**Tethered spray painting drone**

**Who and why**
- An integrator will fit it to one customer's site of storage halls, whose walls are now painted from lifts.
- Paint and power come up a line from the ground, so work isn't broken off for refills.

**What it must do**
- Paint up to 10 m high. That much filled line hangs from the aircraft and weighs 3 kg.
- Keep the spray point 200 to 350 mm from the wall, and the spray square to it.
- Keep the spray point at least 450 mm ahead of anything that rotates.
- Start and stop the paint on board, and shut it off if power fails.
- Stay up for 3 minutes after the ground supply fails.
- Let ground staff stop all rotors in two separate ways, one of which works with the line cut. A damaged line must not by itself drop the aircraft.

**Limits**
- At most 1.4 m wide and 650 mm high.
- At most 12.5 kg without the line.
- Outdoors, in dry weather, light wind and paint mist.

**Must fit**
- Airless pump at 207 bar; hose with a 1/4 NPSM swivel.
- Stock reversible spray tips, with guards on 7/8-14 UNF.
- 400 V ground supply with a five-pole M16 plug; 50 V and 4,500 W on board.
- The integrator's 65 x 56 mm computer, on a 58 x 49 mm hole pattern, at 5 V.
- The site's raised landing pad, whose edges the equipment may overhang.

**Business**
- 20 a year.
- A premium working tool: uptime matters more than price.
- A damaged propulsion unit must be changed on site without soldering.

## Design

**What the line and the jet ask for**

At the mass limit the aircraft weighs 12.5 kg and lifts 3 kg of line: 15.5 kg, or 152 N. The jet pushes back little. With a 0.53 mm orifice it is 2 x 0.7 x 0.22 mm² x 20.7 MPa = 6.4 N. Paint pressure governs the valve, a hard landing the lance, and the hanging line governs balance.

**Four large rotors, with the lance between them**

I compare four rotors with six on the same motor circle of 500 mm radius. Four 558 mm propellers leave 149 mm between neighbouring discs and sweep 0.98 m². Six with the same gaps shrink to 351 mm and sweep 0.58 m², which costs 30 % more hover power. Six could survive a failed motor; four can't. I take four for the power, but the hazard of a fall stays open. The ground below must be fenced off, with staff, pump and cabinet outside, and the integrator has still to say whether the site allows it; how far a failed aircraft can veer from 10 m has to be worked out, and may call for a longer line.

The rotors stand at 45 degrees to the line of flight. Their discs stay 75 mm clear of the centreline in plan, so the lance runs forward between them. A pan-and-tilt head would aim faster, but 300 g at 1.17 m moves the centre of mass 23 mm. The lance is therefore fixed and the whole aircraft aims it. Two lidars under the front motors, 707 mm apart, measure heading: a 30 mm difference is 2.4 degrees.

**Rotor drive**

Hover at the limit takes 38 N a rotor. Each gives 64 N at 1.7 N m, so total lift is 1.7 times the weight. Hover torque is about 1.7 x 38/64 = 1.0 N m, against 1.25 N m lasting. Direct drive needs no reducer. The motor kit gives 0.064 N m an ampere, so 27 A makes the peak.

The shaft runs in two 698 bearings, 31 mm apart between centres. A clip under the lower one carries the thrust into a shoulder of the turned aluminium base.

**Arms, pods and hub**

Each arm is a 22 x 1.5 mm carbon tube. At full thrust its root sees 64 N x 366 mm / 464 mm³ = 50 MPa. Slit aluminium collars hold it between two 3 mm plates, 26 mm apart, at the hub and at the motor pod. One collar at each end is bonded on with its flats in one plane. Their bolts then set the rotor's radius and keep its axis upright.

The plates are phenolic laminate. Carbon plate would be stiffer, but it conducts, and the 50 V board stands only 5 mm above the hub floor. I accept the softer plate.

**Undercarriage and line**

Two trestles of 16 mm laminate tube splay 24 degrees to a 416 mm track. In a 3 g landing on all four legs at 12.5 kg, each takes 92 N. At the cross rail that gives 92 N x 37 mm / 227 mm³ = 15 MPa.

A tray on the rails carries the converter and battery above and the valve below. The line hangs from an eye bolt 191 mm behind the centre, where its 30 N gives 5.7 N m against the nose-heavy lance. Hung from the centre, it would give none. A wire takes the weight, so the hose itself leaves its clamp slack.

**Paint valve and lance**

A valve on the ground would leave 10 m of swollen hose to empty through the tip. A valve at the tip would put the 0.55 kg solenoid about 1.1 m further forward and shift the centre of mass 39 mm. It goes under the tray. The price is about 44 cm³ of paint in the lance beyond the seat, which must be flushed.

The solenoid lifts a 2 mm needle with a carbide ball by 1.5 mm. Paint pushes the open needle outward with 20.7 MPa x 3.14 mm² = 65 N, and I allow 30 N for packing friction. The spring is shimmed to 165 N shut, so 70 N remains to close it without power. Opening takes 165 N of spring, 30 N of friction and 8 N on the ball: 203 N of the solenoid's 250.

The lance is 316 tube in two sections, 12 and 10 mm outside with 1.5 mm walls. The larger sees 74 MPa of hoop stress at 207 bar. In a 3 g landing its rear seam bears 27 MPa from pressure and 3 x 33 MPa from bending: 126 MPa, against 205 MPa of yield for annealed 316. Its fittings are butt-welded, which leaves no socket for paint to set in. Valve and lance are proof-tested together at 310 bar.

**Power, reserve and stopping**

The converter gives 90 A at 50 V. Four motors at full thrust draw 88 A, which leaves 100 W for valve and electronics.

Hover at the limit needs about 306 W of ideal power a rotor. At 60 % overall efficiency that is 2.0 kW in all. The 44.4 V, 3.3 Ah battery holds 147 Wh; four fifths of it lasts 3.4 minutes. A diode changeover brings it in without a switch.

One stop is a button on the ground cabinet, wired through the tether's pilot pair. The other is a switch on the pilot's transmitter. Both reach a small board that cuts the 50 V bus from both sources. The modelled pilot loop reads 470 ohm for run and 1,290 ohm for stop, so a damaged core that adds 390 to 1,080 ohm passes for a stop. The loop must therefore go by direction, which isn't in the model yet. A diode at the button will let (5 - 0.7) V / 1,000 ohm = 4.3 mA through one way for run, and pressing the button will change it for one that faces the other way. A core that adds 1,080 ohm leaves 4.3 V / 2,080 ohm = 2.1 mA, still in the direction of run. So weak a current, a break or a short counts as a fault, and the rotors keep their power for landing. The radio switch must also have the autopilot stop the motors, again still to be added, so that a dead stop board or changeover can't defeat both stops.

**Leads**

Supply, signal and sensor leads run inside the arm tubes, in bushes that keep them off the sawn carbon. The bushes have a way across the bore that passes a finished XT60 plug. The heavy leads climb the far rear leg and enter the hub through a grommet.

**Making twenty a year**

No mould pays at this volume. Laminate plates are routed. Tube clamps, saddles, leg sockets and the valve body are milled from 6061, and most round motor and valve pieces are turned. Tees, skid corners, housings and shrouds are printed from PA12 powder, which gives slanted bores without tooling. The ASA basket is printed upright, with diamond openings whose 45 degree roofs need no support. Three circuit boards are made for the job. Motor kits, propellers, the other electronics, solenoid, tips and guards are bought.

**Assembly and service**

The trestles go on the tray first, then power supply and valve. The hub is bolted on and closed with its two boards inside. Wired arms slide in between the plates and plug in through a hatch. Lance, line, battery and propellers follow.

To change an arm, open the hatch, and for a front arm the computer's cover too. Unplug its supply, signal and any sensor lead, slacken the inner collar's two bolts and take out the outer collar's two. The needle comes out forwards without disturbing the valve's shims. A switch on the tray disables the valve while a hand is at the tip.

**Check against the brief**

- **Line of 3 kg at 10 m:** met, with lift 1.7 times the weight at the mass limit.
- **200 to 350 mm from the wall, and square:** to be tested in wind. The lance tilts with the aircraft, by 2.4 degrees against the jet alone; how much the coat allows has to be worked out.
- **Spray point ahead of rotors:** met, 540 mm.
- **Paint on board, shut without power:** met by calculation, with 70 N to spare.
- **Reserve:** 3.4 minutes calculated; to be tested.
- **Two stops, and a damaged line:** missed as modelled. A damaged core can pass for a stop, and both stops share one stop board and one changeover. In the loop by direction, a cut, shorted or damaged core weakens the current or lets it through both ways, but can't turn it round into a stop. The radio stop must also work through the autopilot. Both are tried before each flight.
- **Width and height:** met, 1,265 and 562 mm.
- **Mass:** estimated at 10 to 11 kg; to be weighed.
- **Paint mist:** to be tested. Boards are coated, but the motors are open.
- **Hose, tips, supply and computer:** met, on the stated threads, plug, voltages and hole pattern.
- **Landing pad:** not shown. Lance and hose may hang over its edges, but the line drops past skid level only about 30 mm behind the skids. The site must give the pad's size, to work out how exactly to land. On flat ground the tip guard has only 18 mm of clearance, and about 9 mm by estimate once the lance sags. The lance comes off before the aircraft stands on rough ground.
- **Change without soldering:** met.
- **Price:** not costed.

The weak spots are no flight after a motor failure, 47 N of solenoid margin, and paint left in the lance. The first isn't settled without the fence.

**Open points**

The model that follows doesn't have these yet, and they hold up the release:

- the distance of the fence, and the integrator's answer on it
- the pilot loop that goes by direction
- the radio stop through the autopilot

design.py (build123d, millimetres) builds the pieces and their assembly, and ends with product, the parts list, where each made piece names the folder of its shop programs. Its other words: bodies: what moves as one, the first standing still; joins: how the copies of a body hold; joints: a tree, each at 0 in the pose drawn; holds_by: the pair that keeps a setting, or hand, or load; stops: copies that meet at the end of a range; springs: their two ends; cables: drawn only; order: each copy with the way it comes from, and how far; show: about six seconds of the product at work; edge: stands at a table's edge; carries: the load of its use; yearly: how many are made in a year; spec: the ratings, loads, sizes and flows of such a product; drives: what moves each axis; tools: tool points with their payload; balances: it walks, flies, swims or balances. Part 1 of 4:

FILE: design.py
"""Tethered spray painting drone: four rotors on a plate frame, two skids, a power basket and an airless lance.

The lance points to -x, the near side is -y, and the skids stand on z = 0.
Turned pieces are given as lists of (diameter, z).
"""
from collections import defaultdict
from functools import cache
from math import acos, copysign, cos, radians, sin, sqrt, tan

from build123d import *


# ---------------------------------------------------------------- common sizes
M3_CLEAR, M4_CLEAR = 3.4, 4.5
TAP_DRILL, TAP_ROOM = {2.5: 2.05, 3: 2.5, 4: 3.3}, 3
PILOT = 2.3  # for 2.9 thread-forming screws in nylon
PRINT_PLAY, BOND_PLAY, LEAD_IN = 0.3, 0.04, 0.4
PLATE, PLATE_CORNER, WASHER_T = 3, 5, 0.8
XT90, XT60, XT30 = (10, 21), (8, 16), (5, 10)  # sections of the keyed power plugs

# ---------------------------------------------------------------- hub
ARM_Z, GAP = 348, 26
FLOOR_Z, ROOF_Z = ARM_Z - GAP / 2, ARM_Z + GAP / 2  # inner faces of the two plates
BELLY_Z, DECK_Z = FLOOR_Z - PLATE, ROOF_Z + PLATE  # their outer faces
HUB_HALF_OUTLINE = [(-200, 55), (-170, 93), (170, 93), (285, 40)]
LOBE_REACH, LOBE_WIDTH = 142, 48
HUB_STANDOFFS = [(x, side * y) for x, y in [(-186, 55), (-38, 84), (38, 84), (182, 77), (214, 63), (246, 48), (276, 24)] for side in (-1, 1)]
STANDOFF_D, STANDOFF_THREAD = 7, 9
STANDOFF_OUTSIDE = [(STANDOFF_D - 0.6, 0), (STANDOFF_D, 0.3), (STANDOFF_D, GAP - 0.3), (STANDOFF_D - 0.6, GAP)]
HATCH_FLATS, KEY_HOLE_D = 103, 8  # the distribution board is unplugged from the arms and lifts out through the hatch; key holes lie over screws that a plate hides
LID_HEIGHT, LID_WALL, LID_MOUTH, LID_EAR_D, LID_POSTS = 13, 2, (18, 52), 11, [(0, -61), (0, 61)]  # lid of the hatch
FINGER_HOLE_D = 42  # over the driver board's plugs, shut by a blind grommet
LEAD_SLOT_X, LEAD_SLOT_Y, LEAD_SLOT = 186, 42, (30, 18)  # ways for the leads on the rear legs
LEAD_SLOTS = [(LEAD_SLOT_X, side * LEAD_SLOT_Y) for side in (-1, 1)]
LEAD_HOLE_D, GROMMET_WALL = 8, 1

# ---------------------------------------------------------------- arms and motor pods (x outward, from the motor's axis)
MOTOR_R = 500
ARMS = {"front near": 225, "rear near": 315, "rear far": 45, "front far": 135}
SPIN = {"front near": 1, "rear near": -1, "rear far": 1, "front far": -1}  # 1: anticlockwise from above
RED_SIDE = {"front near": 1, "rear near": 1, "rear far": -1, "front far": -1}  # the side of each pod along which the plus lead runs; all plugs have the same polarity
ARM_D, ARM_WALL, ARM_ROOT_R, ARM_LENGTH = 22, 1.5, 54, 390
ROOT_CLAMP_R, POD_CLAMP_X = (64, 130), (-210, -66)  # the second at the root and the first in the pod are bonded to the tube
ARM_BUSH_BORE, ARM_BUSH_LENGTH, ARM_BUSH_FLANGE = 16, 8, 1.5  # keeps the leads off the sawn carbon
ARM_BUSH_WAY = (XT60[0] + 1, 18.5)  # across its bore, for an XT60 that is 17.9 over its corners
CLAMP_WIDTH, CLAMP_THICK, CLAMP_BORE, CLAMP_SLIT, CLAMP_BOLT_Y = 36, 8, ARM_D + 0.05, 2, 14.5
POD_END_R, POD_WIDTH, POD_LENGTH, POD_TAPER_X = 45, 62, 218, -75
POD_STANDOFFS = [(x, side * y) for x, y in [(-200, 26), (-112, 26), (-42, 30)] for side in (-1, 1)] + [(39.5, 0)]
POD_SHAFT_HOLE_D, POD_LIDAR_R = 15, 20
ESC_X, ESC_SIZE, ESC_PAD = -159, (92, 34, 15), (84, 22, 5)
BULLET_D, BULLET_SEAT, BULLET_OUT, ESC_SUPPLY_Y, ESC_SIGNAL_Y, ESC_PHASE_Y = 5, 6, 8, -3, 9.5, 8
XT60_POLES = {"plus": 3.6, "minus": -3.6}  # y of its two poles, at both ends of every arm
ESC_ENDS = [Plane((end * ESC_SIZE[0] / 2, 0, ESC_SIZE[2] / 2), x_dir=(0, end, 0), z_dir=(end, 0, 0)).location for end in (-1, 1)]
ESC_SUPPLY, ESC_SIGNAL = ESC_ENDS[0] * Pos(-ESC_SUPPLY_Y, 0) * Rot(0, 0, -90), ESC_ENDS[0] * Pos(-ESC_SIGNAL_Y, 0)
ESC_BULLETS = [ESC_ENDS[1] * Pos(k * ESC_PHASE_Y, 0) for k in (-1, 0, 1)]
TIE_WIDTH, TIE_THICK, TIE_SPACING = 4.8, 1.2, 20

# ---------------------------------------------------------------- motor (z from the top of the pod)
MOTOR_D, MOTOR_SQUARE = 70, 25  # four M4 on the usual 25 mm square
BASE_FOOT_D, BASE_RIM_Z, BASE_DISH_Z, BASE_DISH_D, BASE_COLLAR_D = 44, 18, 12.5, 66, 28
BASE_VENT_D, BASE_VENT_R, BASE_VENTS = 9, 27.5, 8
STATOR_D, STATOR_BORE, STATOR_Z, STATOR_H, SLOTS, END_TURNS = 60, 25, 22, 15, 24, 3.5
TOWER_TOP = STATOR_Z + STATOR_H
SHAFT_D, BEARING_D, BEARING_W, BEARING_RING_D, TOWER_BORE = 8, 19, 6, 11.5, 16.5  # seats for 698 bearings
RING_Z, RING_TOP, RING_BORE, MAGNETS, AIR_GAP = 19, 41, 66, 28, 0.4
BELL_TOP, BELL_RIM_Z, BELL_SKIRT_Z, BELL_DISH_Z, BELL_DISH = 54, 48, 38.5, 45.5, (14, 62)
BELL_VENT_D, BELL_VENT_R, BELL_VENTS = 10, 22.5, 6
SHIM, CLIP_GROOVE_D, CLIP_GROOVE_W, SHAFT_END_Z = 0.5, 6, 0.75, -2.5  # groove for DIN 6799 6
PROP_PILOT, PROP_BOLT_R, PROP_HUB_D, PROP_HUB_H = 10, 10, 30, 7  # 10 mm pilot, four M3 on a 20 mm circle
PROP_CAP_D, PROP_CAP_T = 28, 2
# Blade stations of a 22 x 7.2 inch propeller: radius, chord, thickness, angle
BLADE = [(11, 18, 6, 0), (36, 27, 5.5, 15), (70, 44, 4.5, 22), (115, 52, 4, 14), (170, 46, 3.2, 10), (225, 34, 2.4, 7), (262, 21, 1.6, 6), (279, 8, 1, 6)]

BASE_OUTSIDE = [(BASE_FOOT_D - 1, 0), (BASE_FOOT_D, 0.5), (BASE_FOOT_D, 4), (MOTOR_D, 11), (MOTOR_D, BASE_RIM_Z), (BASE_COLLAR_D, BASE_RIM_Z),
                (BASE_COLLAR_D, STATOR_Z), (STATOR_BORE - BOND_PLAY, STATOR_Z), (STATOR_BORE - BOND_PLAY, TOWER_TOP - 0.5), (STATOR_BORE - 1, TOWER_TOP)]
BEARING_SEAT_D = BEARING_D - 0.01  # M7
BASE_INSIDE = [(BEARING_SEAT_D + 0.6, 0), (BEARING_SEAT_D, 0.3), (BEARING_SEAT_D, BEARING_W), (TOWER_BORE, BEARING_W), (TOWER_BORE, TOWER_TOP - BEARING_W),
               (BEARING_SEAT_D, TOWER_TOP - BEARING_W), (BEARING_SEAT_D, TOWER_TOP - 0.3), (BEARING_SEAT_D + 0.6, TOWER_TOP)]
BELL_OUTSIDE = [(11, TOWER_TOP), (11, BELL_SKIRT_Z), (RING_BORE - 0.8, BELL_SKIRT_Z), (RING_BORE - BOND_PLAY, BELL_SKIRT_Z + 0.4), (RING_BORE - BOND_PLAY, RING_TOP),
                (MOTOR_D, RING_TOP), (MOTOR_D, BELL_RIM_Z), (54, BELL_TOP - 2), (PROP_HUB_D, BELL_TOP - 1), (PROP_HUB_D, BELL_TOP)]
BELL_INSIDE = [(SHAFT_D, TOWER_TOP), (SHAFT_D, BELL_TOP - 0.4), (SHAFT_D + 0.8, BELL_TOP)]
SHAFT_PRESS_D, SHAFT_TOP, SHAFT_CENTRE_D = SHAFT_D + 0.03, BELL_TOP + PROP_HUB_H - 1, 2
SHAFT_OUTSIDE = [(SHAFT_D - 0.6, SHAFT_END_Z), (SHAFT_D, SHAFT_END_Z + 0.3), (SHAFT_D, -SHIM - CLIP_GROOVE_W), (CLIP_GROOVE_D, -SHIM - CLIP_GROOVE_W), (CLIP_GROOVE_D, -SHIM),
                 (SHAFT_D, -SHIM), (SHAFT_D, TOWER_TOP + 0.5), (SHAFT_PRESS_D, TOWER_TOP + 1), (SHAFT_PRESS_D, BELL_TOP), (PROP_PILOT - 0.05, BELL_TOP),
                 (PROP_PILOT - 0.05, SHAFT_TOP - 0.5), (PROP_PILOT - 1, SHAFT_TOP)]

# ---------------------------------------------------------------- undercarriage
LEG_X, SKID_Y, SPLAY = 155, 208, 24
TUBE_D, TUBE_WALL, LEG_LENGTH, RAIL_LENGTH = 16, 1.5, 345, 312
CORNER_D, CORNER_SKID_X, CORNER_REACH, CORNER_RISE = 26, 11, 40, 22
SKID_Z, RAIL_Z = CORNER_D / 2, 97
SKID_LENGTH = 2 * (LEG_X - CORNER_SKID_X)
SOCKET_THICK, SOCKET_SEAT, SOCKET_BOLT, SOCKET_MOUTH = 20, 10, 24, 38  # the last three along the leg, from the hub
SOCKET_BORE, SOCKET_SCREW_Y, SOCKET_HEEL, SOCKET_THREAD = TUBE_D + 0.1, (-12, 20), (-19, -17), 11
BRACE_WIDTHS, BRACE_HEIGHT = (172, 186), 30
TEE_D, TEE_SLEEVE, TEE_REACH, TEE_GRIP, RAIL_BOLT_Y = 23, (-14, 28), 46, 25, 137
LEG_TIE_Z, LEG_TIE_REACH = (205, 254), (4.3, 9.5)  # ties on the near and the far rear leg
WRAP_Z, WRAP_WIDTH, WRAP_THICK = 224, 50, 1.5  # cloth tape on the near rear leg, where the leads touch it
SADDLE_Y, SADDLE_WIDTH, SADDLE_DEPTH, SADDLE_GAP, SADDLE_SCREW_X, SADDLE_THREAD = 78, 34, 12, 0.2, 12.5, 9


def leg_y(z):
    """How far a leg's axis lies from the middle at height z."""
    return SKID_Y - (z - SKID_Z) * tan(radians(SPLAY))


def leg_s(z):
    """Length along a leg from the skid's axis up to height z."""
    return (z - SKID_Z) / cos(radians(SPLAY))


LEG_FOOT_S = leg_s(BELLY_Z) - SOCKET_SEAT - LEG_LENGTH
LEG_HOLES = (leg_s(RAIL_Z) - LEG_FOOT_S, LEG_LENGTH + SOCKET_SEAT - SOCKET_BOLT)
DOWN_LEG = Vector(sin(radians(SPLAY)), -cos(radians(SPLAY)))  # in the socket's outline
SOCKET_BOLT_Z = BELLY_Z + SOCKET_BOLT * DOWN_LEG.Y

# ---------------------------------------------------------------- tray and what it carries
TRAY_Z = RAIL_Z + TUBE_D / 2
TRAY_TOP = TRAY_Z + PLATE
TRAY_HALF_OUTLINE = [(-180, 86), (174, 86), (200, 50)]
TRAY_VENTS, TRAY_VENT = [(x, 32) for x in (-16, 2, 58, 76, 94)], (44, 9)
BASKET_X, BASKET_SIZE, BASKET_WALL, BASKET_FLOOR, BASKET_TOE = -76, (226, 140, 96), 2.4, 3, 9
BASKET_END, LOAD_Z = BASKET_X + BASKET_SIZE[0], TRAY_TOP + BASKET_FLOOR
DIAMOND, LATTICE_PITCH, LATTICE_START, LATTICE_COLUMNS = 15, (27, 24), (19, 80), 8
BASKET_BOLTS, BASKET_RIB, BASKET_RIB_Y = [(-62, -47), (-30, -47)], 3, 52
CONVERTER_AT, CONVERTER_SIZE = (40, 31), (190, 60, 72)
CONVERTER_SCREWS = [(CONVERTER_AT[0] + dx, CONVERTER_AT[1] + dy) for dx in (-82, 82) for dy in (-12, 12)]
PLUG_AT, PLUG_D, PLUG_H, PLUG_RING, PLUG_OUTLET = (30, 45), 22, 26, 12, 19  # its coupling ring hangs free under the tray
PLUG_NECK, PLUG_THREAD_D, PLUG_PITCH, PLUG_THREAD = 10, 16, 0.75, 6  # M16 circular connector
PLUG_SOCKET = (PLUG_AT[0] - CONVERTER_AT[0], PLUG_AT[1] - CONVERTER_AT[1])
BATTERY_AT, BATTERY_SIZE, BATTERY_PAD = (60, -33), (150, 50, 70), 2
BATTERY_TOP = LOAD_Z + BATTERY_PAD + BATTERY_SIZE[2]
BATTERY_PLUG_X, BATTERY_PLUG_H, BATTERY_PLUG_SEAT, BATTERY_POLES, BATTERY_SENSE_Y = 124, 20, 8, 11, -16
STRAP_X, STRAP_WIDTH, STRAP_THICK = (20, 100), 20, 1.5
STRAP_SLOTS = [(x, BATTERY_AT[1] + side * (BATTERY_SIZE[1] + STRAP_THICK) / 2) for x in STRAP_X for side in (-1, 1)]
STRAP_SLOT = (STRAP_WIDTH + 6, 5)
BOX_SIZE, BOX_WALL, BOX_BLEND, BOX_STRAP_Z = (42, 70, 88), 2.5, 2, 62
BOX_LID_SCREWS = [(side * 30, z) for side in (-1, 1) for z in (5, 83)]
CHANGEOVER_SIZE, CHANGEOVER_Z = (25, 50, 60), 10
CHANGEOVER_SCREWS = [(side * 18, z) for side in (-1, 1) for z in (18, 44)]
BOX_LEAD_X, BOX_LEAD_Y, BOX_LEAD_Z, BOX_LEAD_D, STOP_LEAD_Z = 18, (-18, -6, 6, 18), 34, 7, 47
SENSE_HOLES, SENSE_HOLE_D = [(-12, 31), (12, 81)], 6  # ways for the battery's sense lead and the tether's pilot pair
STOP_BOARD_X, STOP_BOARD_Z, STOP_BOARD_SIZE, STOP_BOARD_POST = 30, 57, (64, 30), 12  # on two posts behind the changeover
STOP_BOARD_AT, STOP_BOARD_HOLES = Plane.YZ.offset(STOP_BOARD_X).location * Pos(0, STOP_BOARD_Z), [(side * 28, 0) for side in (-1, 1)]
STOP_PLUGS = {"changeover": (-12, -STOP_BOARD_SIZE[1] / 2), "pilot pair": (SENSE_HOLES[1][0], STOP_BOARD_SIZE[1] / 2), "receiver": (BOX_LEAD_Y[-1], STOP_LEAD_Z - STOP_BOARD_Z)}
SPRAY_SWITCH_AT, SPRAY_SWITCH_D, SPRAY_SWITCH_PITCH, SPRAY_SWITCH_BUSH, SPRAY_SWITCH_DEPTH = (174, -58), 6, 0.75, 5, 18
REGULATOR_AT, REGULATOR_SIZE, REGULATOR_FOOT, REGULATOR_SCREW_X = (-110, -60), (36, 24, 30), 8, 12
HOSE_D, TETHER_D, HOSE_Y, HOSE_Z, TETHER_OFFSET = 12, 6, -34, 92, 11
GRIP_X, GRIP_SIZE, GRIP_BOLT_Y, GRIP_SQUEEZE, GRIP_FLARE = 65, (20, 54), 19, 0.92, 2  # keeps the line's swing off the elbow and the plug
GRIP_NUT_FLATS, GRIP_NUT_DEPTH = 7 + PRINT_PLAY, 4  # pockets for the nuts that make studs of its bolts
HANGER_AT, EYE_BORE, EYE_WIRE, EYE_COLLAR = (191, -45), 9, 4, 2.5  # eye for the wire that carries the hanging line
GRIP_Y = HOSE_Y + TETHER_OFFSET / 2
GRIP_BOLTS = [(GRIP_X, GRIP_Y + side * GRIP_BOLT_Y) for side in (-1, 1)]
COUPLING_AT, HOSE_FOOT = (246, HOSE_Y, -495), (219, HOSE_Y, -800)  # where the short hose meets its union, and where the long one is cut off
COUPLING = [(15, 56), (21, 22), (16, 5), (21, 28), (17, 34), (15, 100)]  # diameter and length: ferrule, swivel nut, nipple, nut, ferrule, spring guard
BUS_D, BUS_PLUG_D, BUS_PLUG_LENGTH, BUS_PLUGS = 5.5, 13, 44, {"plus": (182, 104, 128), "minus": (184, 122, 68)}

# ---------------------------------------------------------------- electronics
BOARD_T, SPACER_H = 1.6, 5
BOARD_Z = FLOOR_Z + SPACER_H
BUS_BOARD_FLATS, BUS_BOARD_HOLES = 100, [(43, 0), (0, 43), (-43, 0), (0, -43)]
BUS_PADS, AUX_AT = {"plus": (30, -7), "minus": (30, 7)}, (0, -33)
ROOT_PIN_R, ROOT_TABS = 14, (6, 6.75)  # an XT60PW-F socket faces each arm: its pins, and its two tabs from them
ROOT_SOCKET_BODY, ROOT_SOCKET_AHEAD, ROOT_NOSE, ROOT_PLUG_WALL, ROOT_PLUG_LENGTH = 9.5, 7.65, 7.7, 0.8, 16
ROOT_SOCKET = Plane((ROOT_PIN_R + ROOT_SOCKET_AHEAD, 0, BOARD_Z + BOARD_T + XT60[0] / 2), x_dir=(0, 0, 1), z_dir=(1, 0, 0)).location
DRIVER_AT, DRIVER_SIZE, DRIVER_HOLES = (108, -34), (64, 44), [(x, y) for x in (-27, 27) for y in (-17, 17)]
DRIVER_PLUGS = {"supply": (-12, 0), "autopilot": (0, 0), "solenoid": (12, 0)}
BOARD_HOLE_D, BUS_PAD_HOLE_D, ROOT_PIN_HOLE_D, ROOT_TAB_SLOT = 3.2, 4.4, 2.7, (1.7, 0.6)
COMPUTER_X, COMPUTER_POSTS = -125, [(x, y) for x in (-39, 39) for y in (-28, 28)]
COMPUTER_BASE, COVER_SIZE, COVER_WALL, COVER_SINK = (94, 72), (90, 68, 33), 2, 3
COVER_SEAM_Z, COVER_SEAM = 20, (1, 0.5)
COMPUTER_Z = DECK_Z + GAP
SBC_SIZE, SBC_HOLES = (65, 56), [(x, y) for x in (-29, 29) for y in (-24.5, 24.5)]  # 58 x 49 pattern
AUTOPILOT_SIZE, DAMPER = (82, 46, 16), (14, 14, 4)
AUTOPILOT_Z, SBC_Z = DECK_Z + DAMPER[2], COMPUTER_Z + PLATE + SPACER_H
# Signal plugs, and their sockets' y and z on the rear face of each unit
SIGNAL_PLUG = (5, 3, 8)
AUTOPILOT_PORTS = {"front near": (-8, 4), "rear near": (-16, 4), "rear far": (16, 4), "front far": (8, 4),
                   "driver": (0, 4), "computer": (-16, 12), "satellite": (-8, 12), "telemetry": (0, 12), "receiver": (8, 12), "power monitor": (16, 12)}
COMPUTER_PORTS = {name: (y, BOARD_T + 4) for name, y in {"front near": -15, "autopilot": -9, "radio": 9, "front far": 15}.items()}
COMPUTER_SUPPLY = Plane.YZ.shift_origin((0, 0, BOARD_T + 4)).offset(SBC_SIZE[0] / 2).location * Rot(0, 0, 90)
AUTOPILOT_SOCKETS = {**{name: Plane.YZ.shift_origin((0, y, z)).offset(AUTOPILOT_SIZE[0] / 2) for name, (y, z) in AUTOPILOT_PORTS.items()},
                     "nose lidar": Plane((-AUTOPILOT_SIZE[0] / 2, 0, AUTOPILOT_SIZE[2] / 2), x_dir=(0, -1, 0), z_dir=(-1, 0, 0))}
COMPUTER_SOCKETS = {name: Plane.YZ.shift_origin((0, y, z)).offset(SBC_SIZE[0] / 2) for name, (y, z) in COMPUTER_PORTS.items()}
MAST_X, MAST_D, MAST_LENGTH, MAST_SEAT_Z, MAST_FOOT_H, MAST_HEAD_H, MAST_HEAD_SEAT, MAST_THREAD = 128, 5, 158, 20, 34, 16, 10, 11
MAST_FOOT_OUTSIDE = [(22, 0), (22, 3), (10, 9), (10, MAST_FOOT_H - 0.5), (9, MAST_FOOT_H)]
MAST_HEAD_OUTSIDE = [(8, 0), (9, 0.5), (9, 8), (36, MAST_HEAD_H - 2), (36, MAST_HEAD_H)]
MAST_BORE, MAST_WALL = MAST_D + 0.1, 1
MAST_PIN_X, MAST_PIN_D, MAST_PIN_SEAT = -6.5, 2, 3  # keeps the compass on its heading
MAST_HEAD_Z = DECK_Z + MAST_SEAT_Z + MAST_LENGTH - MAST_HEAD_SEAT
GNSS_D, GNSS_H = 60, 14
DATA_RADIO_AT, TELEMETRY_AT, RECEIVER_AT = (122, 62), (220, -8), (260, 4)
RADIO_SIZE, RECEIVER_SIZE = (44, 22, 12), (26, 22, 12)
NOSE_LIDAR_X, NOSE_LIDAR_SIZE, NOSE_LIDAR_SCREW_Y = -183, (16, 42, 18), 16
HOUSING_X, HOUSING_SIZE, HOUSING_DROP, HOUSING_WALL, HOUSING_SCREW = -8, (56, 56, 33), 3, 2, 23.5
HOUSING_BOTTOM = -HOUSING_DROP - HOUSING_SIZE[2]
HOUSING_BOSS_H = 8
LIDAR_SIZE, LENS_D, LENS_Y, LIDAR_SCREW_Y = (32, 38, 20), 16, 9.5, 12

# ---------------------------------------------------------------- lance (z aft, from the sealing face of each union)
# The guard hangs only 9 above the skids once the lance sags, so the aircraft lands on a raised pad, with the lance over its edge
LANCE_Z, FRONT_TUBE_D, REAR_TUBE_D, LANCE_WALL = 58, 10, 12, 1.5
VALVE_X, UNION_X, TIP_X = -198, -500, -1145  # the three sealing faces
UNF_D, UNF_PITCH, UNF_CORE, UNF_LENGTH, UNF_RELIEF_D, UNF_RELIEF_END = 22.225, 25.4 / 14, 20.4, 13, 19.4, 17  # 7/8-14 UNF, the airless standard
SEAL_BORE, SEAL_CORD, SEAL_DEPTH = 10, 2, 1.5  # O-ring and its recess
SEAL_D = SEAL_BORE + 2 * SEAL_CORD
# Each fitting ends in a stub of its tube's own section, and is butt-welded through the whole wall. The 12 mm seam bears 27 MPa at 207 bar, and 33 MPa a g of bending
LANCE_HEX, LANCE_NECK_D, WELD_STUB, STUB_TAPER = 24, 15, 10, 3
SPIGOT_HEX_END, SPIGOT_LENGTH, FILTER_D, FILTER_LENGTH, FILTER_PROUD = 28, 42, 9, 16, 5.6
FLANGE_D, FLANGE_T, NIPPLE_LENGTH = 20, 8, 30
NUT_MOUTH, NUT_RELIEF_D, NUT_RELIEF_W = 12, 22.8, 4
LANCE_NUT = dict(d=27, front=-16, lip=LANCE_NECK_D + 0.3)
TIP_HOUSING_D, TIP_HOUSING_LENGTH, BARREL_OFFSET, BARREL_BORE = 17, 35, 24, 11
GUARD_NUT = dict(d=32, front=-14, lip=TIP_HOUSING_D + 0.3)
GUARD_FLUTES, GUARD_FLUTE_R, GUARD_FLUTE_DEPTH = 10, 5, 1.2
BARREL_D, BARREL_BOTTOM, BARREL_NECK_Z, BARREL_NECK_D, BARREL_TOP = BARREL_BORE - 0.05, -9.5, 22, 8, 42
ORIFICE_D, ORIFICE_BORE, PIN_D, STOP_PIN_Z, BARREL_NECK_FLATS = 3, 0.53, 3, 16, 6
# The housing bottoms on the lance, and only the rubber seal presses the saddle on the barrel. A blocked tip adds 585 N at 207 bar and then turns with 1.3 N m
TIP_SADDLE_D, TIP_SADDLE_FLATS, TIP_SADDLE_BORE, TIP_SADDLE_PLAY, TIP_SADDLE_Z, TIP_KEY_Z = 6, 5, 2.5, 0.1, (-20, -12), -14.5
TIP_FILTER_ROOM, TIP_SEAL_SQUEEZE, TIP_MOUTH_D, TIP_DRAIN_D = 6, 0.4, 9, 3
GUARD_HUB_D, GUARD_HUB, GUARD_COLLAR_D = 25, (-12, 9.5), 18
WING_AT, WING_ANGLE, WING_SIZE, WING_BAR = (-25, 21), 40, (55, 33), 7
HANDLE_D, HANDLE_THICK = 14, 6
HANDLE_ARROW = [(-31, 46), (-8, 40), (12, 40), (28, 34), (25, 46), (29, 58), (10, 53), (-27, 51)]


def plain(d, start, end):
    return [(d, start), (d, end)]


def corners(flats):
    """Diameter over the corners of a hexagon."""
    return flats / cos(radians(30))


def hexagon_band(flats, start, end):
    """Outline of a hexagon with both ends chamfered at 30 degrees."""
    rise = (corners(flats) - flats) / 2 * tan(radians(30))
    return [(flats, start), (corners(flats), start + rise), (corners(flats), end - rise), (flats, end)]


def nut_outside(d, front, lip):
    return [(d - 5, front), (d, front + 2.5), (d, NUT_MOUTH - 1), (d - 2, NUT_MOUTH)]


def nut_inside(d, front, lip):
    return [(lip, front), (lip, -FLANGE_T), (UNF_CORE, -FLANGE_T), (UNF_CORE, -NUT_RELIEF_W), (NUT_RELIEF_D, -NUT_RELIEF_W), (NUT_RELIEF_D, 0),
            (UNF_D, 0), (UNF_D, NUT_MOUTH - 0.3), (UNF_D + 0.6, NUT_MOUTH)]


UNF_NOSE = [(UNF_D - 2.6, 0), (UNF_D, 1.3), (UNF_D, UNF_LENGTH), (UNF_RELIEF_D, UNF_LENGTH), (UNF_RELIEF_D, UNF_RELIEF_END)]
SEAL_RECESS = [(SEAL_D, 0), (SEAL_D, SEAL_DEPTH)]


def lance_bore(tube_d):
    return tube_d - 2 * LANCE_WALL


def spigot_outside(tube_d):
    root = SPIGOT_LENGTH - WELD_STUB
    return [*UNF_NOSE, *hexagon_band(LANCE_HEX, UNF_RELIEF_END, SPIGOT_HEX_END), *plain(LANCE_NECK_D, SPIGOT_HEX_END, root - STUB_TAPER), *plain(tube_d, root, SPIGOT_LENGTH)]


def spigot_inside(tube_d):
    bore = lance_bore(tube_d)
    filter_seat = [(FILTER_D, FILTER_LENGTH), (bore, FILTER_LENGTH)] if bore < FILTER_D else []
    return [*SEAL_RECESS, (FILTER_D, SEAL_DEPTH), *filter_seat, (bore, SPIGOT_LENGTH)]


def nipple_outside(tube_d):
    root = WELD_STUB - NIPPLE_LENGTH
    return [*plain(tube_d, -NIPPLE_LENGTH, root), *plain(LANCE_NECK_D, root + STUB_TAPER, -FLANGE_T), *plain(FLANGE_D, -FLANGE_T, -0.5), (FLANGE_D - 1, 0)]


def nipple_inside(tube_d):
    return plain(lance_bore(tube_d), -NIPPLE_LENGTH, 0)


TUBE_ALLOWANCE = SPIGOT_LENGTH + NIPPLE_LENGTH
FRONT_TUBE_LENGTH, REAR_TUBE_LENGTH = UNION_X - TIP_X - TUBE_ALLOWANCE, VALVE_X - UNION_X - TUBE_ALLOWANCE
TIP_HOUSING_OUTSIDE = [(TIP_HOUSING_D - 1, -TIP_HOUSING_LENGTH), *plain(TIP_HOUSING_D, 0.5 - TIP_HOUSING_LENGTH, -FLANGE_T), *plain(FLANGE_D, -FLANGE_T, -0.5), (FLANGE_D - 1, 0)]
TIP_HOUSING_INSIDE = [(14, -TIP_HOUSING_LENGTH), *plain(TIP_MOUTH_D, 3 - TIP_HOUSING_LENGTH, -BARREL_OFFSET), *plain(TIP_SADDLE_BORE, -BARREL_OFFSET, TIP_KEY_Z),
                      *plain(TIP_SADDLE_D, TIP_KEY_Z, -TIP_FILTER_ROOM - LEAD_IN), (TIP_SADDLE_D + LEAD_IN, -TIP_FILTER_ROOM), *plain(FILTER_D + 0.2, -TIP_FILTER_ROOM, 0)]
BARREL_OUTSIDE = [(BARREL_D - 1.6, BARREL_BOTTOM), (BARREL_D, BARREL_BOTTOM + 0.8), (BARREL_D, BARREL_NECK_Z), (BARREL_NECK_D, BARREL_NECK_Z),
                  (BARREL_NECK_D, BARREL_TOP - 1), (BARREL_NECK_D - 1.2, BARREL_TOP)]

# ---------------------------------------------------------------- paint valve (z aft, from the front of each piece)
HEAD_THREAD_D, HEAD_PITCH, HEAD_RELIEF_D = 18, 1.5, 15.6
HOLDER_HEX_END, HOLDER_THREAD_Z, HOLDER_LENGTH, HOLDER_BORE, SEAT_D, SEAT_T, SEAT_BORE = 25, 28, 38, 6, 8, 3, 1.8
HOLDER_OUTSIDE = [*UNF_NOSE, *hexagon_band(LANCE_HEX, UNF_RELIEF_END, HOLDER_HEX_END), (HEAD_RELIEF_D, HOLDER_HEX_END), (HEAD_RELIEF_D, HOLDER_THREAD_Z),
                  (HEAD_THREAD_D, HOLDER_THREAD_Z), (HEAD_THREAD_D, HOLDER_LENGTH - 1), (HEAD_THREAD_D - 2, HOLDER_LENGTH)]
HOLDER_INSIDE = [*SEAL_RECESS, (HOLDER_BORE, SEAL_DEPTH), (HOLDER_BORE, HOLDER_LENGTH - SEAT_T), (SEAT_D, HOLDER_LENGTH - SEAT_T), (SEAT_D, HOLDER_LENGTH)]
SEAT_X = VALVE_X + HOLDER_LENGTH
HEAD_HEX, HEAD_FLOOR, HEAD_SHOULDER, HEAD_LENGTH, HEAD_NUT_THREAD, HEAD_NUT_RELIEF = 30, 12.5, 36.5, 54.5, 8.5, (40, 43)
HEAD_X = SEAT_X - HEAD_FLOOR
CHAMBER_D, CHAMBER_END, NEEDLE_D, NEEDLE_WAY = 7, 31.5, 2, 2.5
PACKING_D, PACKING_Z, PACKING_LENGTH, BUSH_LENGTH, GUIDE_BORE = 6, 33, 5, 9, NEEDLE_D + 0.05
BUSH_Z = PACKING_Z + PACKING_LENGTH
GLAND_Z = BUSH_Z + BUSH_LENGTH
GLAND_D, GLAND_PITCH, GLAND_THREAD, GLAND_HEX, GLAND_CORE_Z, TAKE_UP = 10, 1, 9, 12, 43.5, 1.5
PACKING_MOUTH = PACKING_D + 2 * LEAD_IN * tan(radians(30))
# Paint that passes the packing leaves by the bush's groove, the head's thread relief and the cheek, and drips out of the shroud
WEEP_Z, WEEP_D, LANTERN, LANTERN_D, LANTERN_HOLE_D, DRAIN_D = sum(HEAD_NUT_RELIEF) / 2, 2, (2.5, 5), 4.8, 1.5, 8
INLET_Z, INLET_D, INLET_PITCH, INLET_CORE, INLET_THREAD, INLET_DEPTH = 24.5, 9.728, 25.4 / 28, 8.8, 8, 11  # Rp 1/8, for a taper stud with sealant
HEAD_OUTSIDE = [*hexagon_band(HEAD_HEX, 0, HEAD_SHOULDER), (HEAD_THREAD_D - 0.05, HEAD_SHOULDER), (HEAD_THREAD_D - 0.05, HEAD_NUT_RELIEF[0]), (HEAD_RELIEF_D, HEAD_NUT_RELIEF[0]),
                (HEAD_RELIEF_D, HEAD_NUT_RELIEF[1]), (HEAD_THREAD_D, HEAD_NUT_RELIEF[1]), (HEAD_THREAD_D, HEAD_LENGTH - 1), (HEAD_THREAD_D - 2, HEAD_LENGTH)]
HEAD_INSIDE = [(HEAD_THREAD_D, 0), (HEAD_THREAD_D, HEAD_NUT_THREAD), (HEAD_THREAD_D + 0.5, HEAD_NUT_THREAD), (HEAD_THREAD_D + 0.5, HEAD_FLOOR), (SEAL_D, HEAD_FLOOR),
               (SEAL_D, HEAD_FLOOR + SEAL_DEPTH), (CHAMBER_D, HEAD_FLOOR + SEAL_DEPTH), (CHAMBER_D, CHAMBER_END), (NEEDLE_WAY, CHAMBER_END),
               (NEEDLE_WAY, PACKING_Z), *plain(PACKING_D, PACKING_Z, GLAND_CORE_Z - LEAD_IN), (PACKING_MOUTH, GLAND_CORE_Z),
               *plain(GLAND_D - GLAND_PITCH, GLAND_CORE_Z, HEAD_LENGTH - GLAND_THREAD), *plain(GLAND_D, HEAD_LENGTH - GLAND_THREAD, HEAD_LENGTH)]
BUSH_D = PACKING_D - 0.04
BUSH_OUTSIDE = [(BUSH_D - 0.2, 0), *plain(BUSH_D, 0.1, LANTERN[0]), *plain(LANTERN_D, *LANTERN), *plain(BUSH_D, LANTERN[1], BUSH_LENGTH)]
GLAND_SHOULDER = HEAD_LENGTH + TAKE_UP - GLAND_Z  # its hexagon stands off the head, so that it presses on the packing
GLAND_RELIEF, GLAND_RELIEF_D, GLAND_LENGTH = (GLAND_SHOULDER - 2, GLAND_SHOULDER), 8.4, GLAND_SHOULDER + 4
GLAND_OUTSIDE = [(GLAND_D - 1.4, 0), *plain(GLAND_D, 0.7, GLAND_RELIEF[0]), *plain(GLAND_RELIEF_D, *GLAND_RELIEF), *hexagon_band(GLAND_HEX, GLAND_SHOULDER, GLAND_LENGTH)]
BALL_D, SEAT_CHAMFER, NEEDLE_CUP_D, LIFT = 3, 0.4, 1.6, 1.5
NEEDLE_NECK_D, NEEDLE_NECK, NEEDLE_FLANK, NEEDLE_CONE = 1.6, 1.6, 0.4, 0.6  # a groove for the collar's screw; its flanks and the tail's cone ease it through the packing
BALL_HOLDER_D, BALL_HOLDER_LENGTH, BALL_POCKET = 5, 6, (BALL_D + 0.05, 1.1)
NEEDLE_PRESS_D, NEEDLE_PRESS_LENGTH = NEEDLE_D + 0.02, 5  # in the holder; this end never passes the packing
BALL_X = SEAT_X - SEAT_CHAMFER - SEAT_BORE / 2 + BALL_D / sqrt(2)
NEEDLE_CUP = NEEDLE_CUP_D / 2 * tan(radians(30))
NEEDLE_X = BALL_X + BALL_D / 2 / sin(radians(60)) - NEEDLE_CUP
CHEEK, FRONT_CHEEK_X, REAR_CHEEK_X = 10, HEAD_X + HEAD_SHOULDER, -67
BODY_THICK, BODY_BELOW, BODY_WINDOW, BODY_NOSE, BODY_TAIL_X, BODY_FILLET = 28, (15, 18), 35, (-175, 27), -10, 4.5
BODY_SCREW_X, BODY_THREAD = (-LEG_X - 14, -LEG_X + 14, -95, REAR_CHEEK_X + CHEEK / 2), 11  # the last passes through the basket too
# The spring is shimmed to 165 N shut, and gives 190 N open. It closes against 65 N of paint on the needle at 207 bar and 30 N of packing friction, with 70 N to spare.
# To open takes 165 N, 8 N of paint on the ball and the same friction: 203 N of the solenoid's 250
SPRING_WIRE, SPRING_D, SPRING_COILS, SPRING_FREE, SPRING_FITTED = 2.5, 18, 5.5, 35, 25
SOLENOID_X = REAR_CHEEK_X + SHIM  # a shim under its shoulder sets the lift, and one on its nose the spring's force
SPRING_X = SOLENOID_X - SHIM - SPRING_FITTED
# The coupler slides on the plunger's stem. Its notch pushes on the needle's end, and its lip pulls the needle's collar, with 0.5 of float all round.
# The plunger only pulls, by a pin in a wider hole: when the ball seats, it runs on to its own buffer, and its 87 g don't strike the needle
COUPLER_D, COUPLER_NOTCH, COUPLER_BACK, COUPLER_FLANGE, COUPLER_SPIGOT_D, COUPLER_LENGTH = 13, (1.5, 6.5), 4.2, (16.5, 18.5), 12.4, 26
STEM_D, COUPLER_BORE, COUPLER_FLOOR, PULL_PIN_D, PULL_PIN_LENGTH, PULL_PIN_Z = 8, 8.2, 8.5, 3, 12, 13.5
NEEDLE_FLOAT, LOST_MOTION, OVERTRAVEL = 0.5, 1, 0.6
COUPLER_X = SPRING_X - COUPLER_FLANGE[1]
COUPLER_OUTSIDE = [(COUPLER_D - 1, 0), *plain(COUPLER_D, 0.5, COUPLER_FLANGE[0]), *plain(SPRING_D, *COUPLER_FLANGE), *plain(COUPLER_SPIGOT_D, COUPLER_FLANGE[1], COUPLER_LENGTH - 0.6),
                   (COUPLER_SPIGOT_D - 1.2, COUPLER_LENGTH)]
COLLAR_D, COLLAR_WIDTH, COLLAR_SCREW, COLLAR_PLAY = 6, 3.5, (2, 3), 0.05  # DIN 705 A 2
COLLAR_X = COUPLER_X + COUPLER_NOTCH[0] + COLLAR_PLAY + COLLAR_WIDTH / 2
NEEDLE_LENGTH, NEEDLE_GROOVE_Z = round(COUPLER_X + COUPLER_NOTCH[1] - NEEDLE_X, 1), round(COLLAR_X - NEEDLE_X, 1)
# 2500 ampere-turns drive 1.45 T through the flat face of the 20 mm armature at full gap
SOLENOID_D, SOLENOID_LENGTH, SOLENOID_THREAD_D, SOLENOID_BOSS, BREATHER_D, ARMATURE_D, ARMATURE_LENGTH = 40, 75, 20, (12, 4), 2, 20, 28
SOLENOID_WALL = 3  # the can's front wall, which carries its threaded nose
ARMATURE_BORE_Z = CHEEK + SOLENOID_WALL
PLUNGER_X = COUPLER_X + COUPLER_FLOOR + LOST_MOTION
STEM_LENGTH = SOLENOID_X + ARMATURE_BORE_Z + OVERTRAVEL - PLUNGER_X
ELBOW_REACH, ELBOW_RISE, ELBOW_NIPPLE, NPSM_D, NPSM_PITCH, HOSE_END_LENGTH = 11, 18, 21, 13.36, 25.4 / 18, 40  # 1/4 NPSM for the hose
# Shroud sections: x, half width on the near side, on the far side, bottom, top, corner radius
SHROUD = [(-185, 18, 18, -18, 18, 15), (-165, 33, 20, -20, 21, 13), (-143, 39, 20, -21, 22, 12), (-115, 40, 21, -22, 24, 12),
          (-80, 33, 23, -24, 25, 14), (-35, 25, 24, -26, 26, 17), (-8, 24, 24, -26.5, 26, 17.5), (14, 24, 24, -27, 26, 18)]
SHROUD_WALL, SHROUD_LIP, SHROUD_HOSE_D, SHROUD_BOSS_D = 1.6, 2, 21, 9.4
SHROUD_BOLTS = [(FRONT_CHEEK_X + CHEEK / 2, 29), (REAR_CHEEK_X + CHEEK / 2, -14)]  # x and height over the needle; the rear one lies low, clear of the hose
SHROUD_VENT_X, SHROUD_VENT = range(-48, 1, 8), (20, 4)  # beside the solenoid, on the far side

FROM_BASE = (Align.CENTER, Align.CENTER, Align.MIN)
FROM_TOP = (Align.CENTER, Align.CENTER, Align.MAX)


# ================================================================ sketches that several pieces share
def half_section(outside, inside=None):
    """Section of a turned piece, to be revolved about z; without an inside it is solid."""
    inside = inside or [(0, outside[0][1]), (0, outside[-1][1])]
    with BuildSketch(Plane.XZ) as section:
        Polygon(*[(d / 2, z) for d, z in outside + inside[::-1]], align=None)
    return section.sketch


def hexagon(flats, z=0):
    with BuildSketch(Plane.XY.offset(z)) as section:
        RegularPolygon(flats / 2, 6, major_radius=False)
    return section.sketch


def rounded(length, width, radius, z=0):
    with BuildSketch(Plane.XY.offset(z)) as section:
        RectangleRounded(length, width, radius)
    return section.sketch


def drilled(d, depth, thread_d=None, thread_depth=0):
    """Section of a blind hole down from z = 0, with the drill's point and a thread at its mouth."""
    mouth = [(d, -thread_depth), (thread_d, -thread_depth), (thread_d, 0)] if thread_d else [(d, 0)]
    with BuildSketch(Plane.XZ) as section:
        Polygon((0, 0), (0, -depth - d / 2 / tan(radians(59))), *[(w / 2, z) for w, z in [(d, -depth), *mouth]], align=None)
    return section.sketch


def tapped(d, depth):
    """Section of a blind metric thread, drilled deeper than it is tapped."""
    return drilled(TAP_DRILL[d], depth + TAP_ROOM, d, depth)


def tool(section):
    """A hole's section as a solid, to be subtracted at each of its places."""
    with BuildPart() as hole:
        revolve(section, Axis.Z)
    return hole.part


def lead_in(d):
    """The chamfer at the mouth of a bore that runs down from z = 0."""
    return turned([(d - 2 * LEAD_IN, -2 * LEAD_IN), (d + 2 * LEAD_IN, 0)])


def socket(d, depth):
    """A flat-bottomed bore down from z = 0, with its lead-in."""
    return turned([(d, -depth), (d, -LEAD_IN), (d + 2 * LEAD_IN, 0)])


def band(inside, thickness):
    """A strap or tie drawn tight round an outline in the yz plane."""
    with BuildSketch(Plane.YZ) as section:
        Polygon(*inside, align=None)
        offset(amount=thickness)
        Polygon(*inside, align=None, mode=Mode.SUBTRACT)
    return section.sketch


def symmetric(half):
    """A closed outline from its half on the +y side."""
    return [(x, -y) for x, y in half] + half[::-1]


def tube(d, wall, length):
    with BuildPart() as part:
        with BuildSketch():
            Circle(d / 2)
            Circle(d / 2 - wall, mode=Mode.SUBTRACT)
        extrude(amount=length)
    return part.part


def turned(outside, inside=None, flats=None):
    """A turned piece; with flats, from hexagon bar."""
    with BuildPart() as part:
        revolve(half_section(outside, inside), Axis.Z)
        if flats:
            extrude(hexagon(flats, outside[0][1]), outside[-1][1] - outside[0][1], mode=Mode.INTERSECT)
    return part.part


# ================================================================ hub and arms
ROOT_BOLTS = [(Rot(0, 0, heading) * Pos(r, side * CLAMP_BOLT_Y)).position for heading in ARMS.values() for r in ROOT_CLAMP_R for side in (-1, 1)]
POD_BOLTS = [(x, side * CLAMP_BOLT_Y) for x in POD_CLAMP_X for side in (-1, 1)]
SOCKET_SCREWS = [(end * LEG_X, side * (leg_y(BELLY_Z) + y)) for end in (-1, 1) for side in (-1, 1) for y in SOCKET_SCREW_Y]
DRIVER_SCREWS = [(DRIVER_AT[0] + x, DRIVER_AT[1] + y) for x, y in DRIVER_HOLES]
BOARD_SCREWS = BUS_BOARD_HOLES + DRIVER_SCREWS
NOSE_LIDAR_SCREWS = [(NOSE_LIDAR_X, side * NOSE_LIDAR_SCREW_Y) for side in (-1, 1)]
DECK_POSTS = [(COMPUTER_X + x, y) for x, y in COMPUTER_POSTS]
MOTOR_SCREWS = [(x * MOTOR_SQUARE / 2, y * MOTOR_SQUARE / 2) for x in (-1, 1) for y in (-1, 1)]
PROP_SCREWS = [(PROP_BOLT_R, 0), (0, PROP_BOLT_R), (-PROP_BOLT_R, 0), (0, -PROP_BOLT_R)]


def hub_outline():
    with BuildSketch() as outline:
        Polygon(*symmetric(HUB_HALF_OUTLINE), align=None)
        for heading in (45, 135):
            Rectangle(2 * LOBE_REACH, LOBE_WIDTH, rotation=heading)
        fillet(outline.vertices(), PLATE_CORNER)
        with Locations(*HUB_STANDOFFS, *LID_POSTS, *ROOT_BOLTS):
            Circle(M3_CLEAR / 2, mode=Mode.SUBTRACT)
        with Locations((NOSE_LIDAR_X, 0)):
            Circle(LEAD_HOLE_D / 2, mode=Mode.SUBTRACT)
        with Locations(*LEAD_SLOTS):
            SlotOverall(*LEAD_SLOT, rotation=90, mode=Mode.SUBTRACT)
    return outline.sketch


@cache
def make_hub_floor():
    with BuildPart() as part:
        extrude(hub_outline(), PLATE)
        with BuildSketch():
            with Locations(*BOARD_SCREWS, *NOSE_LIDAR_SCREWS):
                Circle(M3_CLEAR / 2)
            with Locations(*SOCKET_SCREWS):
                Circle(M4_CLEAR / 2)
            with Locations((MAST_X, 0)):
                Circle(KEY_HOLE_D / 2)
        extrude(amount=PLATE, mode=Mode.SUBTRACT)
    return part.part


def hatch_outline(wall=0):
    with BuildSketch() as outline:
        RegularPolygon(HATCH_FLATS / 2 + wall, 8, major_radius=False, rotation=22.5)
        fillet(outline.vertices(), PLATE_CORNER + wall)
    return outline.sketch


@cache
def make_hub_deck():
    with BuildPart() as part:
        extrude(hub_outline(), PLATE)
        extrude(hatch_outline(), PLATE, mode=Mode.SUBTRACT)
        with BuildSketch():
            with Locations(DRIVER_AT):
                Circle(FINGER_HOLE_D / 2)
            with Locations(*NOSE_LIDAR_SCREWS):
                Circle(KEY_HOLE_D / 2)
            with Locations(*DECK_POSTS):
                Circle(M3_CLEAR / 2)
            with Locations((MAST_X, 0)):
                Circle(M4_CLEAR / 2)
            with Locations((MAST_X + MAST_PIN_X, 0)):
                Circle(MAST_PIN_D / 2 + 0.05)
        extrude(amount=PLATE, mode=Mode.SUBTRACT)
    return part.part


@cache
def make_hatch_lid():
    """Roofs the distribution board; the signal leads leave by its mouth, in the lee of the autopilot."""
    with BuildPart() as part:
        extrude(hatch_outline(LID_WALL), LID_HEIGHT)
        chamfer(part.edges().group_by(Axis.Z)[-1], 1)
        with BuildSketch():
            SlotCenterToCenter(2 * LID_POSTS[1][1], LID_EAR_D, rotation=90)
            with Locations(*LID_POSTS):
                Circle(M3_CLEAR / 2, mode=Mode.SUBTRACT)
        extrude(amount=LID_WALL)
        extrude(hatch_outline(), LID_HEIGHT - LID_WALL, mode=Mode.SUBTRACT)
        with Locations((-HATCH_FLATS / 2, 0, 0)):
            Box(*LID_MOUTH, LID_HEIGHT - LID_WALL, align=FROM_BASE, mode=Mode.SUBTRACT)
    return part.part


def pod_outline():
    tangent = Vector(-POD_END_R, 0).rotate(Axis.Z, -78)
    with BuildSketch() as outline:
        with BuildLine():
            Polyline(tangent, (POD_TAPER_X, POD_WIDTH / 2), (-POD_LENGTH, POD_WIDTH / 2), (-POD_LENGTH, -POD_WIDTH / 2), (POD_TAPER_X, -POD_WIDTH / 2), (tangent.X, -tangent.Y))
            ThreePointArc((tangent.X, -tangent.Y), (POD_END_R, 0), tangent)
        make_face()
        fillet(outline.vertices().filter_by_position(Axis.X, -POD_LENGTH, POD_TAPER_X), PLATE_CORNER)
        with Locations(*POD_STANDOFFS, *POD_BOLTS):
            Circle(M3_CLEAR / 2, mode=Mode.SUBTRACT)
    return outline.sketch

@cache
def make_pod_top():
    with BuildPart() as part:
        extrude(pod_outline(), PLATE, dir=(0, 0, 1))
        Hole(POD_SHAFT_HOLE_D / 2)
        with Locations(*MOTOR_SCREWS):
            Hole(M4_CLEAR / 2)
    return part.part


@cache
def make_pod_bottom():
    with BuildPart() as part:
        extrude(pod_outline(), PLATE, dir=(0, 0, 1))
        Hole(LEAD_HOLE_D / 2)
        with PolarLocations(POD_LIDAR_R, 4):
            Hole(M3_CLEAR / 2)
        with Locations(*MOTOR_SCREWS):
            Hole(KEY_HOLE_D / 2)
    return part.part


@cache
def make_arm_tube():
    return tube(ARM_D, ARM_WALL, ARM_LENGTH)


@cache
def make_arm_bush():
    """z = 0 on the tube's end; its flange passes through the collars. A finished lead goes in and out with its plug lying in the way across the bore."""
    shank, flange, (width, across) = ARM_D - 2 * ARM_WALL - 0.1, ARM_D - 0.5, ARM_BUSH_WAY
    with BuildPart() as part:
        revolve(half_section([(shank - 1, -ARM_BUSH_LENGTH), *plain(shank, 1 - ARM_BUSH_LENGTH, 0), *plain(flange, 0, ARM_BUSH_FLANGE)],
                             [*plain(ARM_BUSH_BORE, -ARM_BUSH_LENGTH, 0), (ARM_BUSH_BORE + 2 * ARM_BUSH_FLANGE, ARM_BUSH_FLANGE)]), Axis.Z)
        Box(width, ARM_D, ARM_BUSH_LENGTH, align=FROM_TOP, mode=Mode.SUBTRACT)
        with BuildSketch():
            Circle(across / 2)
            Rectangle(width, ARM_D, mode=Mode.INTERSECT)
        extrude(amount=ARM_BUSH_FLANGE, mode=Mode.SUBTRACT)
    return part.part


def clamp_outline():
    with BuildSketch() as outline:
        Rectangle(CLAMP_WIDTH, GAP)
        chamfer(outline.vertices(), 0.5)
    return outline.sketch


@cache
def make_tube_clamp():
    """A slit collar between two plates; one of its bolts draws it shut."""
    with BuildPart() as part:
        extrude(clamp_outline(), CLAMP_THICK / 2, both=True)
        Hole(CLAMP_BORE / 2)
        with Locations(Plane.XY.offset(CLAMP_THICK / 2), Plane.YX.offset(CLAMP_THICK / 2)):
            add(lead_in(CLAMP_BORE), mode=Mode.SUBTRACT)
        Box(CLAMP_WIDTH, CLAMP_SLIT, CLAMP_THICK, align=(Align.MIN, Align.CENTER, Align.CENTER), mode=Mode.SUBTRACT)
        with Locations(Plane.XZ):
            with GridLocations(2 * CLAMP_BOLT_Y, 0, 2, 1):
                Hole(M3_CLEAR / 2)
    return part.part


@cache
def make_standoff():
    with BuildPart() as part:
        revolve(half_section(STANDOFF_OUTSIDE, plain(TAP_DRILL[3], 0, GAP)), Axis.Z)
        with Locations(Plane.XY.offset(GAP), Plane.YX):
            Hole(3 / 2, STANDOFF_THREAD)
    return part.part


# ================================================================ motor
@cache
def make_motor_base():
    with BuildPart() as part:
        revolve(half_section(BASE_OUTSIDE, BASE_INSIDE), Axis.Z)
        revolve(half_section(plain(BASE_DISH_D, BASE_DISH_Z, BASE_RIM_Z), plain(BASE_COLLAR_D, BASE_DISH_Z, BASE_RIM_Z)), Axis.Z, mode=Mode.SUBTRACT)
        with PolarLocations(BASE_VENT_R, BASE_VENTS):
            Hole(BASE_VENT_D / 2)
        with Locations(*MOTOR_SCREWS):
            Hole(4 / 2)
    return part.part


@cache
def make_motor_bell():
    with BuildPart() as part:
        revolve(half_section(BELL_OUTSIDE, BELL_INSIDE), Axis.Z)
        revolve(half_section(plain(BELL_DISH[1], BELL_SKIRT_Z, BELL_DISH_Z), plain(BELL_DISH[0], BELL_SKIRT_Z, BELL_DISH_Z)), Axis.Z, mode=Mode.SUBTRACT)
        with Locations((0, 0, BELL_TOP)):
            with PolarLocations(BELL_VENT_R, BELL_VENTS):
                Hole(BELL_VENT_D / 2)
            with Locations(*PROP_SCREWS):
                Hole(3 / 2)
    return part.part


@cache
def make_motor_shaft():
    centre_hole = [(SHAFT_CENTRE_D, SHAFT_END_Z), (0, SHAFT_END_Z + SHAFT_CENTRE_D / 2 / tan(radians(30))), (0, SHAFT_TOP)]
    return turned(SHAFT_OUTSIDE, centre_hole)


@cache
def make_propeller_cap():
    with BuildPart() as part:
        Cylinder(PROP_CAP_D / 2, PROP_CAP_T, align=FROM_BASE)
        with Locations(*PROP_SCREWS):
            Hole(M3_CLEAR / 2)
    return part.part


@cache
def make_stator():
    """Laminated star with a coil on each tooth."""
    with BuildPart() as part:
        with BuildSketch(Plane.XY.offset(STATOR_Z)):
            Circle(STATOR_D / 2)
            Circle(STATOR_D / 2 - 1.2, mode=Mode.SUBTRACT)
            with PolarLocations(STATOR_D / 2, SLOTS, start_angle=180 / SLOTS):
                Rectangle(4, 1.8, mode=Mode.SUBTRACT)
            Circle(18)
            Circle(STATOR_BORE / 2, mode=Mode.SUBTRACT)
        extrude(amount=STATOR_H)
        with BuildSketch(Plane.XY.offset(STATOR_Z - END_TURNS)):
            with PolarLocations(0, SLOTS):
                Polygon((17.5, -2), (29, -2.8), (29, 2.8), (17.5, 2), align=None)
        extrude(amount=STATOR_H + 2 * END_TURNS)
    return part.part


@cache
def make_magnet_ring():
    inner = STATOR_D / 2 + AIR_GAP
    with BuildPart() as part:
        revolve(half_section(plain(MOTOR_D, RING_Z, RING_TOP), plain(RING_BORE, RING_Z, RING_TOP)), Axis.Z)
        with BuildSketch(Plane.XY.offset(STATOR_Z)):
            with PolarLocations(inner, MAGNETS):
                Rectangle(RING_BORE / 2 - inner + 0.2, 5.6, align=(Align.MIN, Align.CENTER))
        extrude(amount=STATOR_H)
    return part.part


def blade():
    with BuildPart() as part:
        for radius, chord, thickness, angle in BLADE:
            with BuildSketch(Plane((radius, 0, PROP_HUB_H / 2), x_dir=(0, 1, 0), z_dir=(1, 0, 0))):
                Ellipse(chord / 2, thickness / 2, rotation=angle)
        loft()
    return part.part


@cache
def make_propeller_ccw():
    with BuildPart() as part:
        Cylinder(PROP_HUB_D / 2, PROP_HUB_H, align=FROM_BASE)
        with PolarLocations(0, 2):
            add(blade())
        Hole(PROP_PILOT / 2)
        with Locations(*PROP_SCREWS):
            Hole(3.2 / 2)
    return part.part


@cache
def make_propeller_cw():
    with BuildPart() as part:
        mirror(make_propeller_ccw(), about=Plane.XZ)
    return part.part


# ================================================================ undercarriage
@cache
def make_leg():
    with BuildPart() as part:
        add(tube(TUBE_D, TUBE_WALL, LEG_LENGTH))
        with Locations(*[Plane.YZ.shift_origin((0, 0, z)) for z in LEG_HOLES]):
            Cylinder(M3_CLEAR / 2, 2 * TUBE_D, mode=Mode.SUBTRACT)
    return part.part


@cache
def make_rail():
    with BuildPart() as part:
        add(tube(TUBE_D, TUBE_WALL, RAIL_LENGTH))
        with Locations(*[Plane.YZ.shift_origin((0, 0, RAIL_LENGTH / 2 + side * RAIL_BOLT_Y)) for side in (-1, 1)]):
            Cylinder(M3_CLEAR / 2, 2 * TUBE_D, mode=Mode.SUBTRACT)
    return part.part


@cache
def make_skid():
    return tube(TUBE_D, TUBE_WALL, SKID_LENGTH)


@cache
def make_leg_wrap():
    return tube(TUBE_D + BOND_PLAY + 2 * WRAP_THICK, WRAP_THICK, WRAP_WIDTH)


def socket_outline():
    """x outward and y up, from where the leg's axis meets the hub."""
    across = Vector(-DOWN_LEG.Y, DOWN_LEG.X) * (TUBE_D / 2 + 4)
    outer, inner = DOWN_LEG * SOCKET_MOUTH + across, DOWN_LEG * SOCKET_MOUTH - across
    with BuildSketch() as outline:
        Polygon((SOCKET_HEEL[0], 0), SOCKET_HEEL, inner, outer, (outer.X, 0), align=None)
        fillet(outline.vertices(), 1.5)
    return outline.sketch


@cache
def make_leg_socket():
    with BuildPart() as part:
        extrude(socket_outline(), SOCKET_THICK / 2, both=True)
        with Locations(Plane(DOWN_LEG * SOCKET_MOUTH, z_dir=DOWN_LEG)):
            add(tool(drilled(SOCKET_BORE, SOCKET_MOUTH - SOCKET_SEAT)), mode=Mode.SUBTRACT)
            add(lead_in(SOCKET_BORE), mode=Mode.SUBTRACT)
        with Locations(*[Plane((y, 0, 0), z_dir=(0, 1, 0)) for y in SOCKET_SCREW_Y]):
            add(tool(tapped(4, SOCKET_THREAD)), mode=Mode.SUBTRACT)
        with Locations(DOWN_LEG * SOCKET_BOLT):
            Hole(M3_CLEAR / 2)
    return part.part


@cache
def make_leg_brace():
    """Ties the two sockets of a trestle together; y = 0 lies at the hub."""
    top, bottom = (width / 2 for width in BRACE_WIDTHS)
    with BuildPart() as part:
        with BuildSketch() as outline:
            Polygon((-bottom, -BRACE_HEIGHT), (bottom, -BRACE_HEIGHT), (top, -0.5), (-top, -0.5), align=None)
            fillet(outline.vertices(), PLATE_CORNER)
            with Locations(*[(side * leg_y(SOCKET_BOLT_Z), SOCKET_BOLT_Z - BELLY_Z) for side in (-1, 1)]):
                Circle(M3_CLEAR / 2, mode=Mode.SUBTRACT)
        extrude(amount=PLATE)
    return part.part
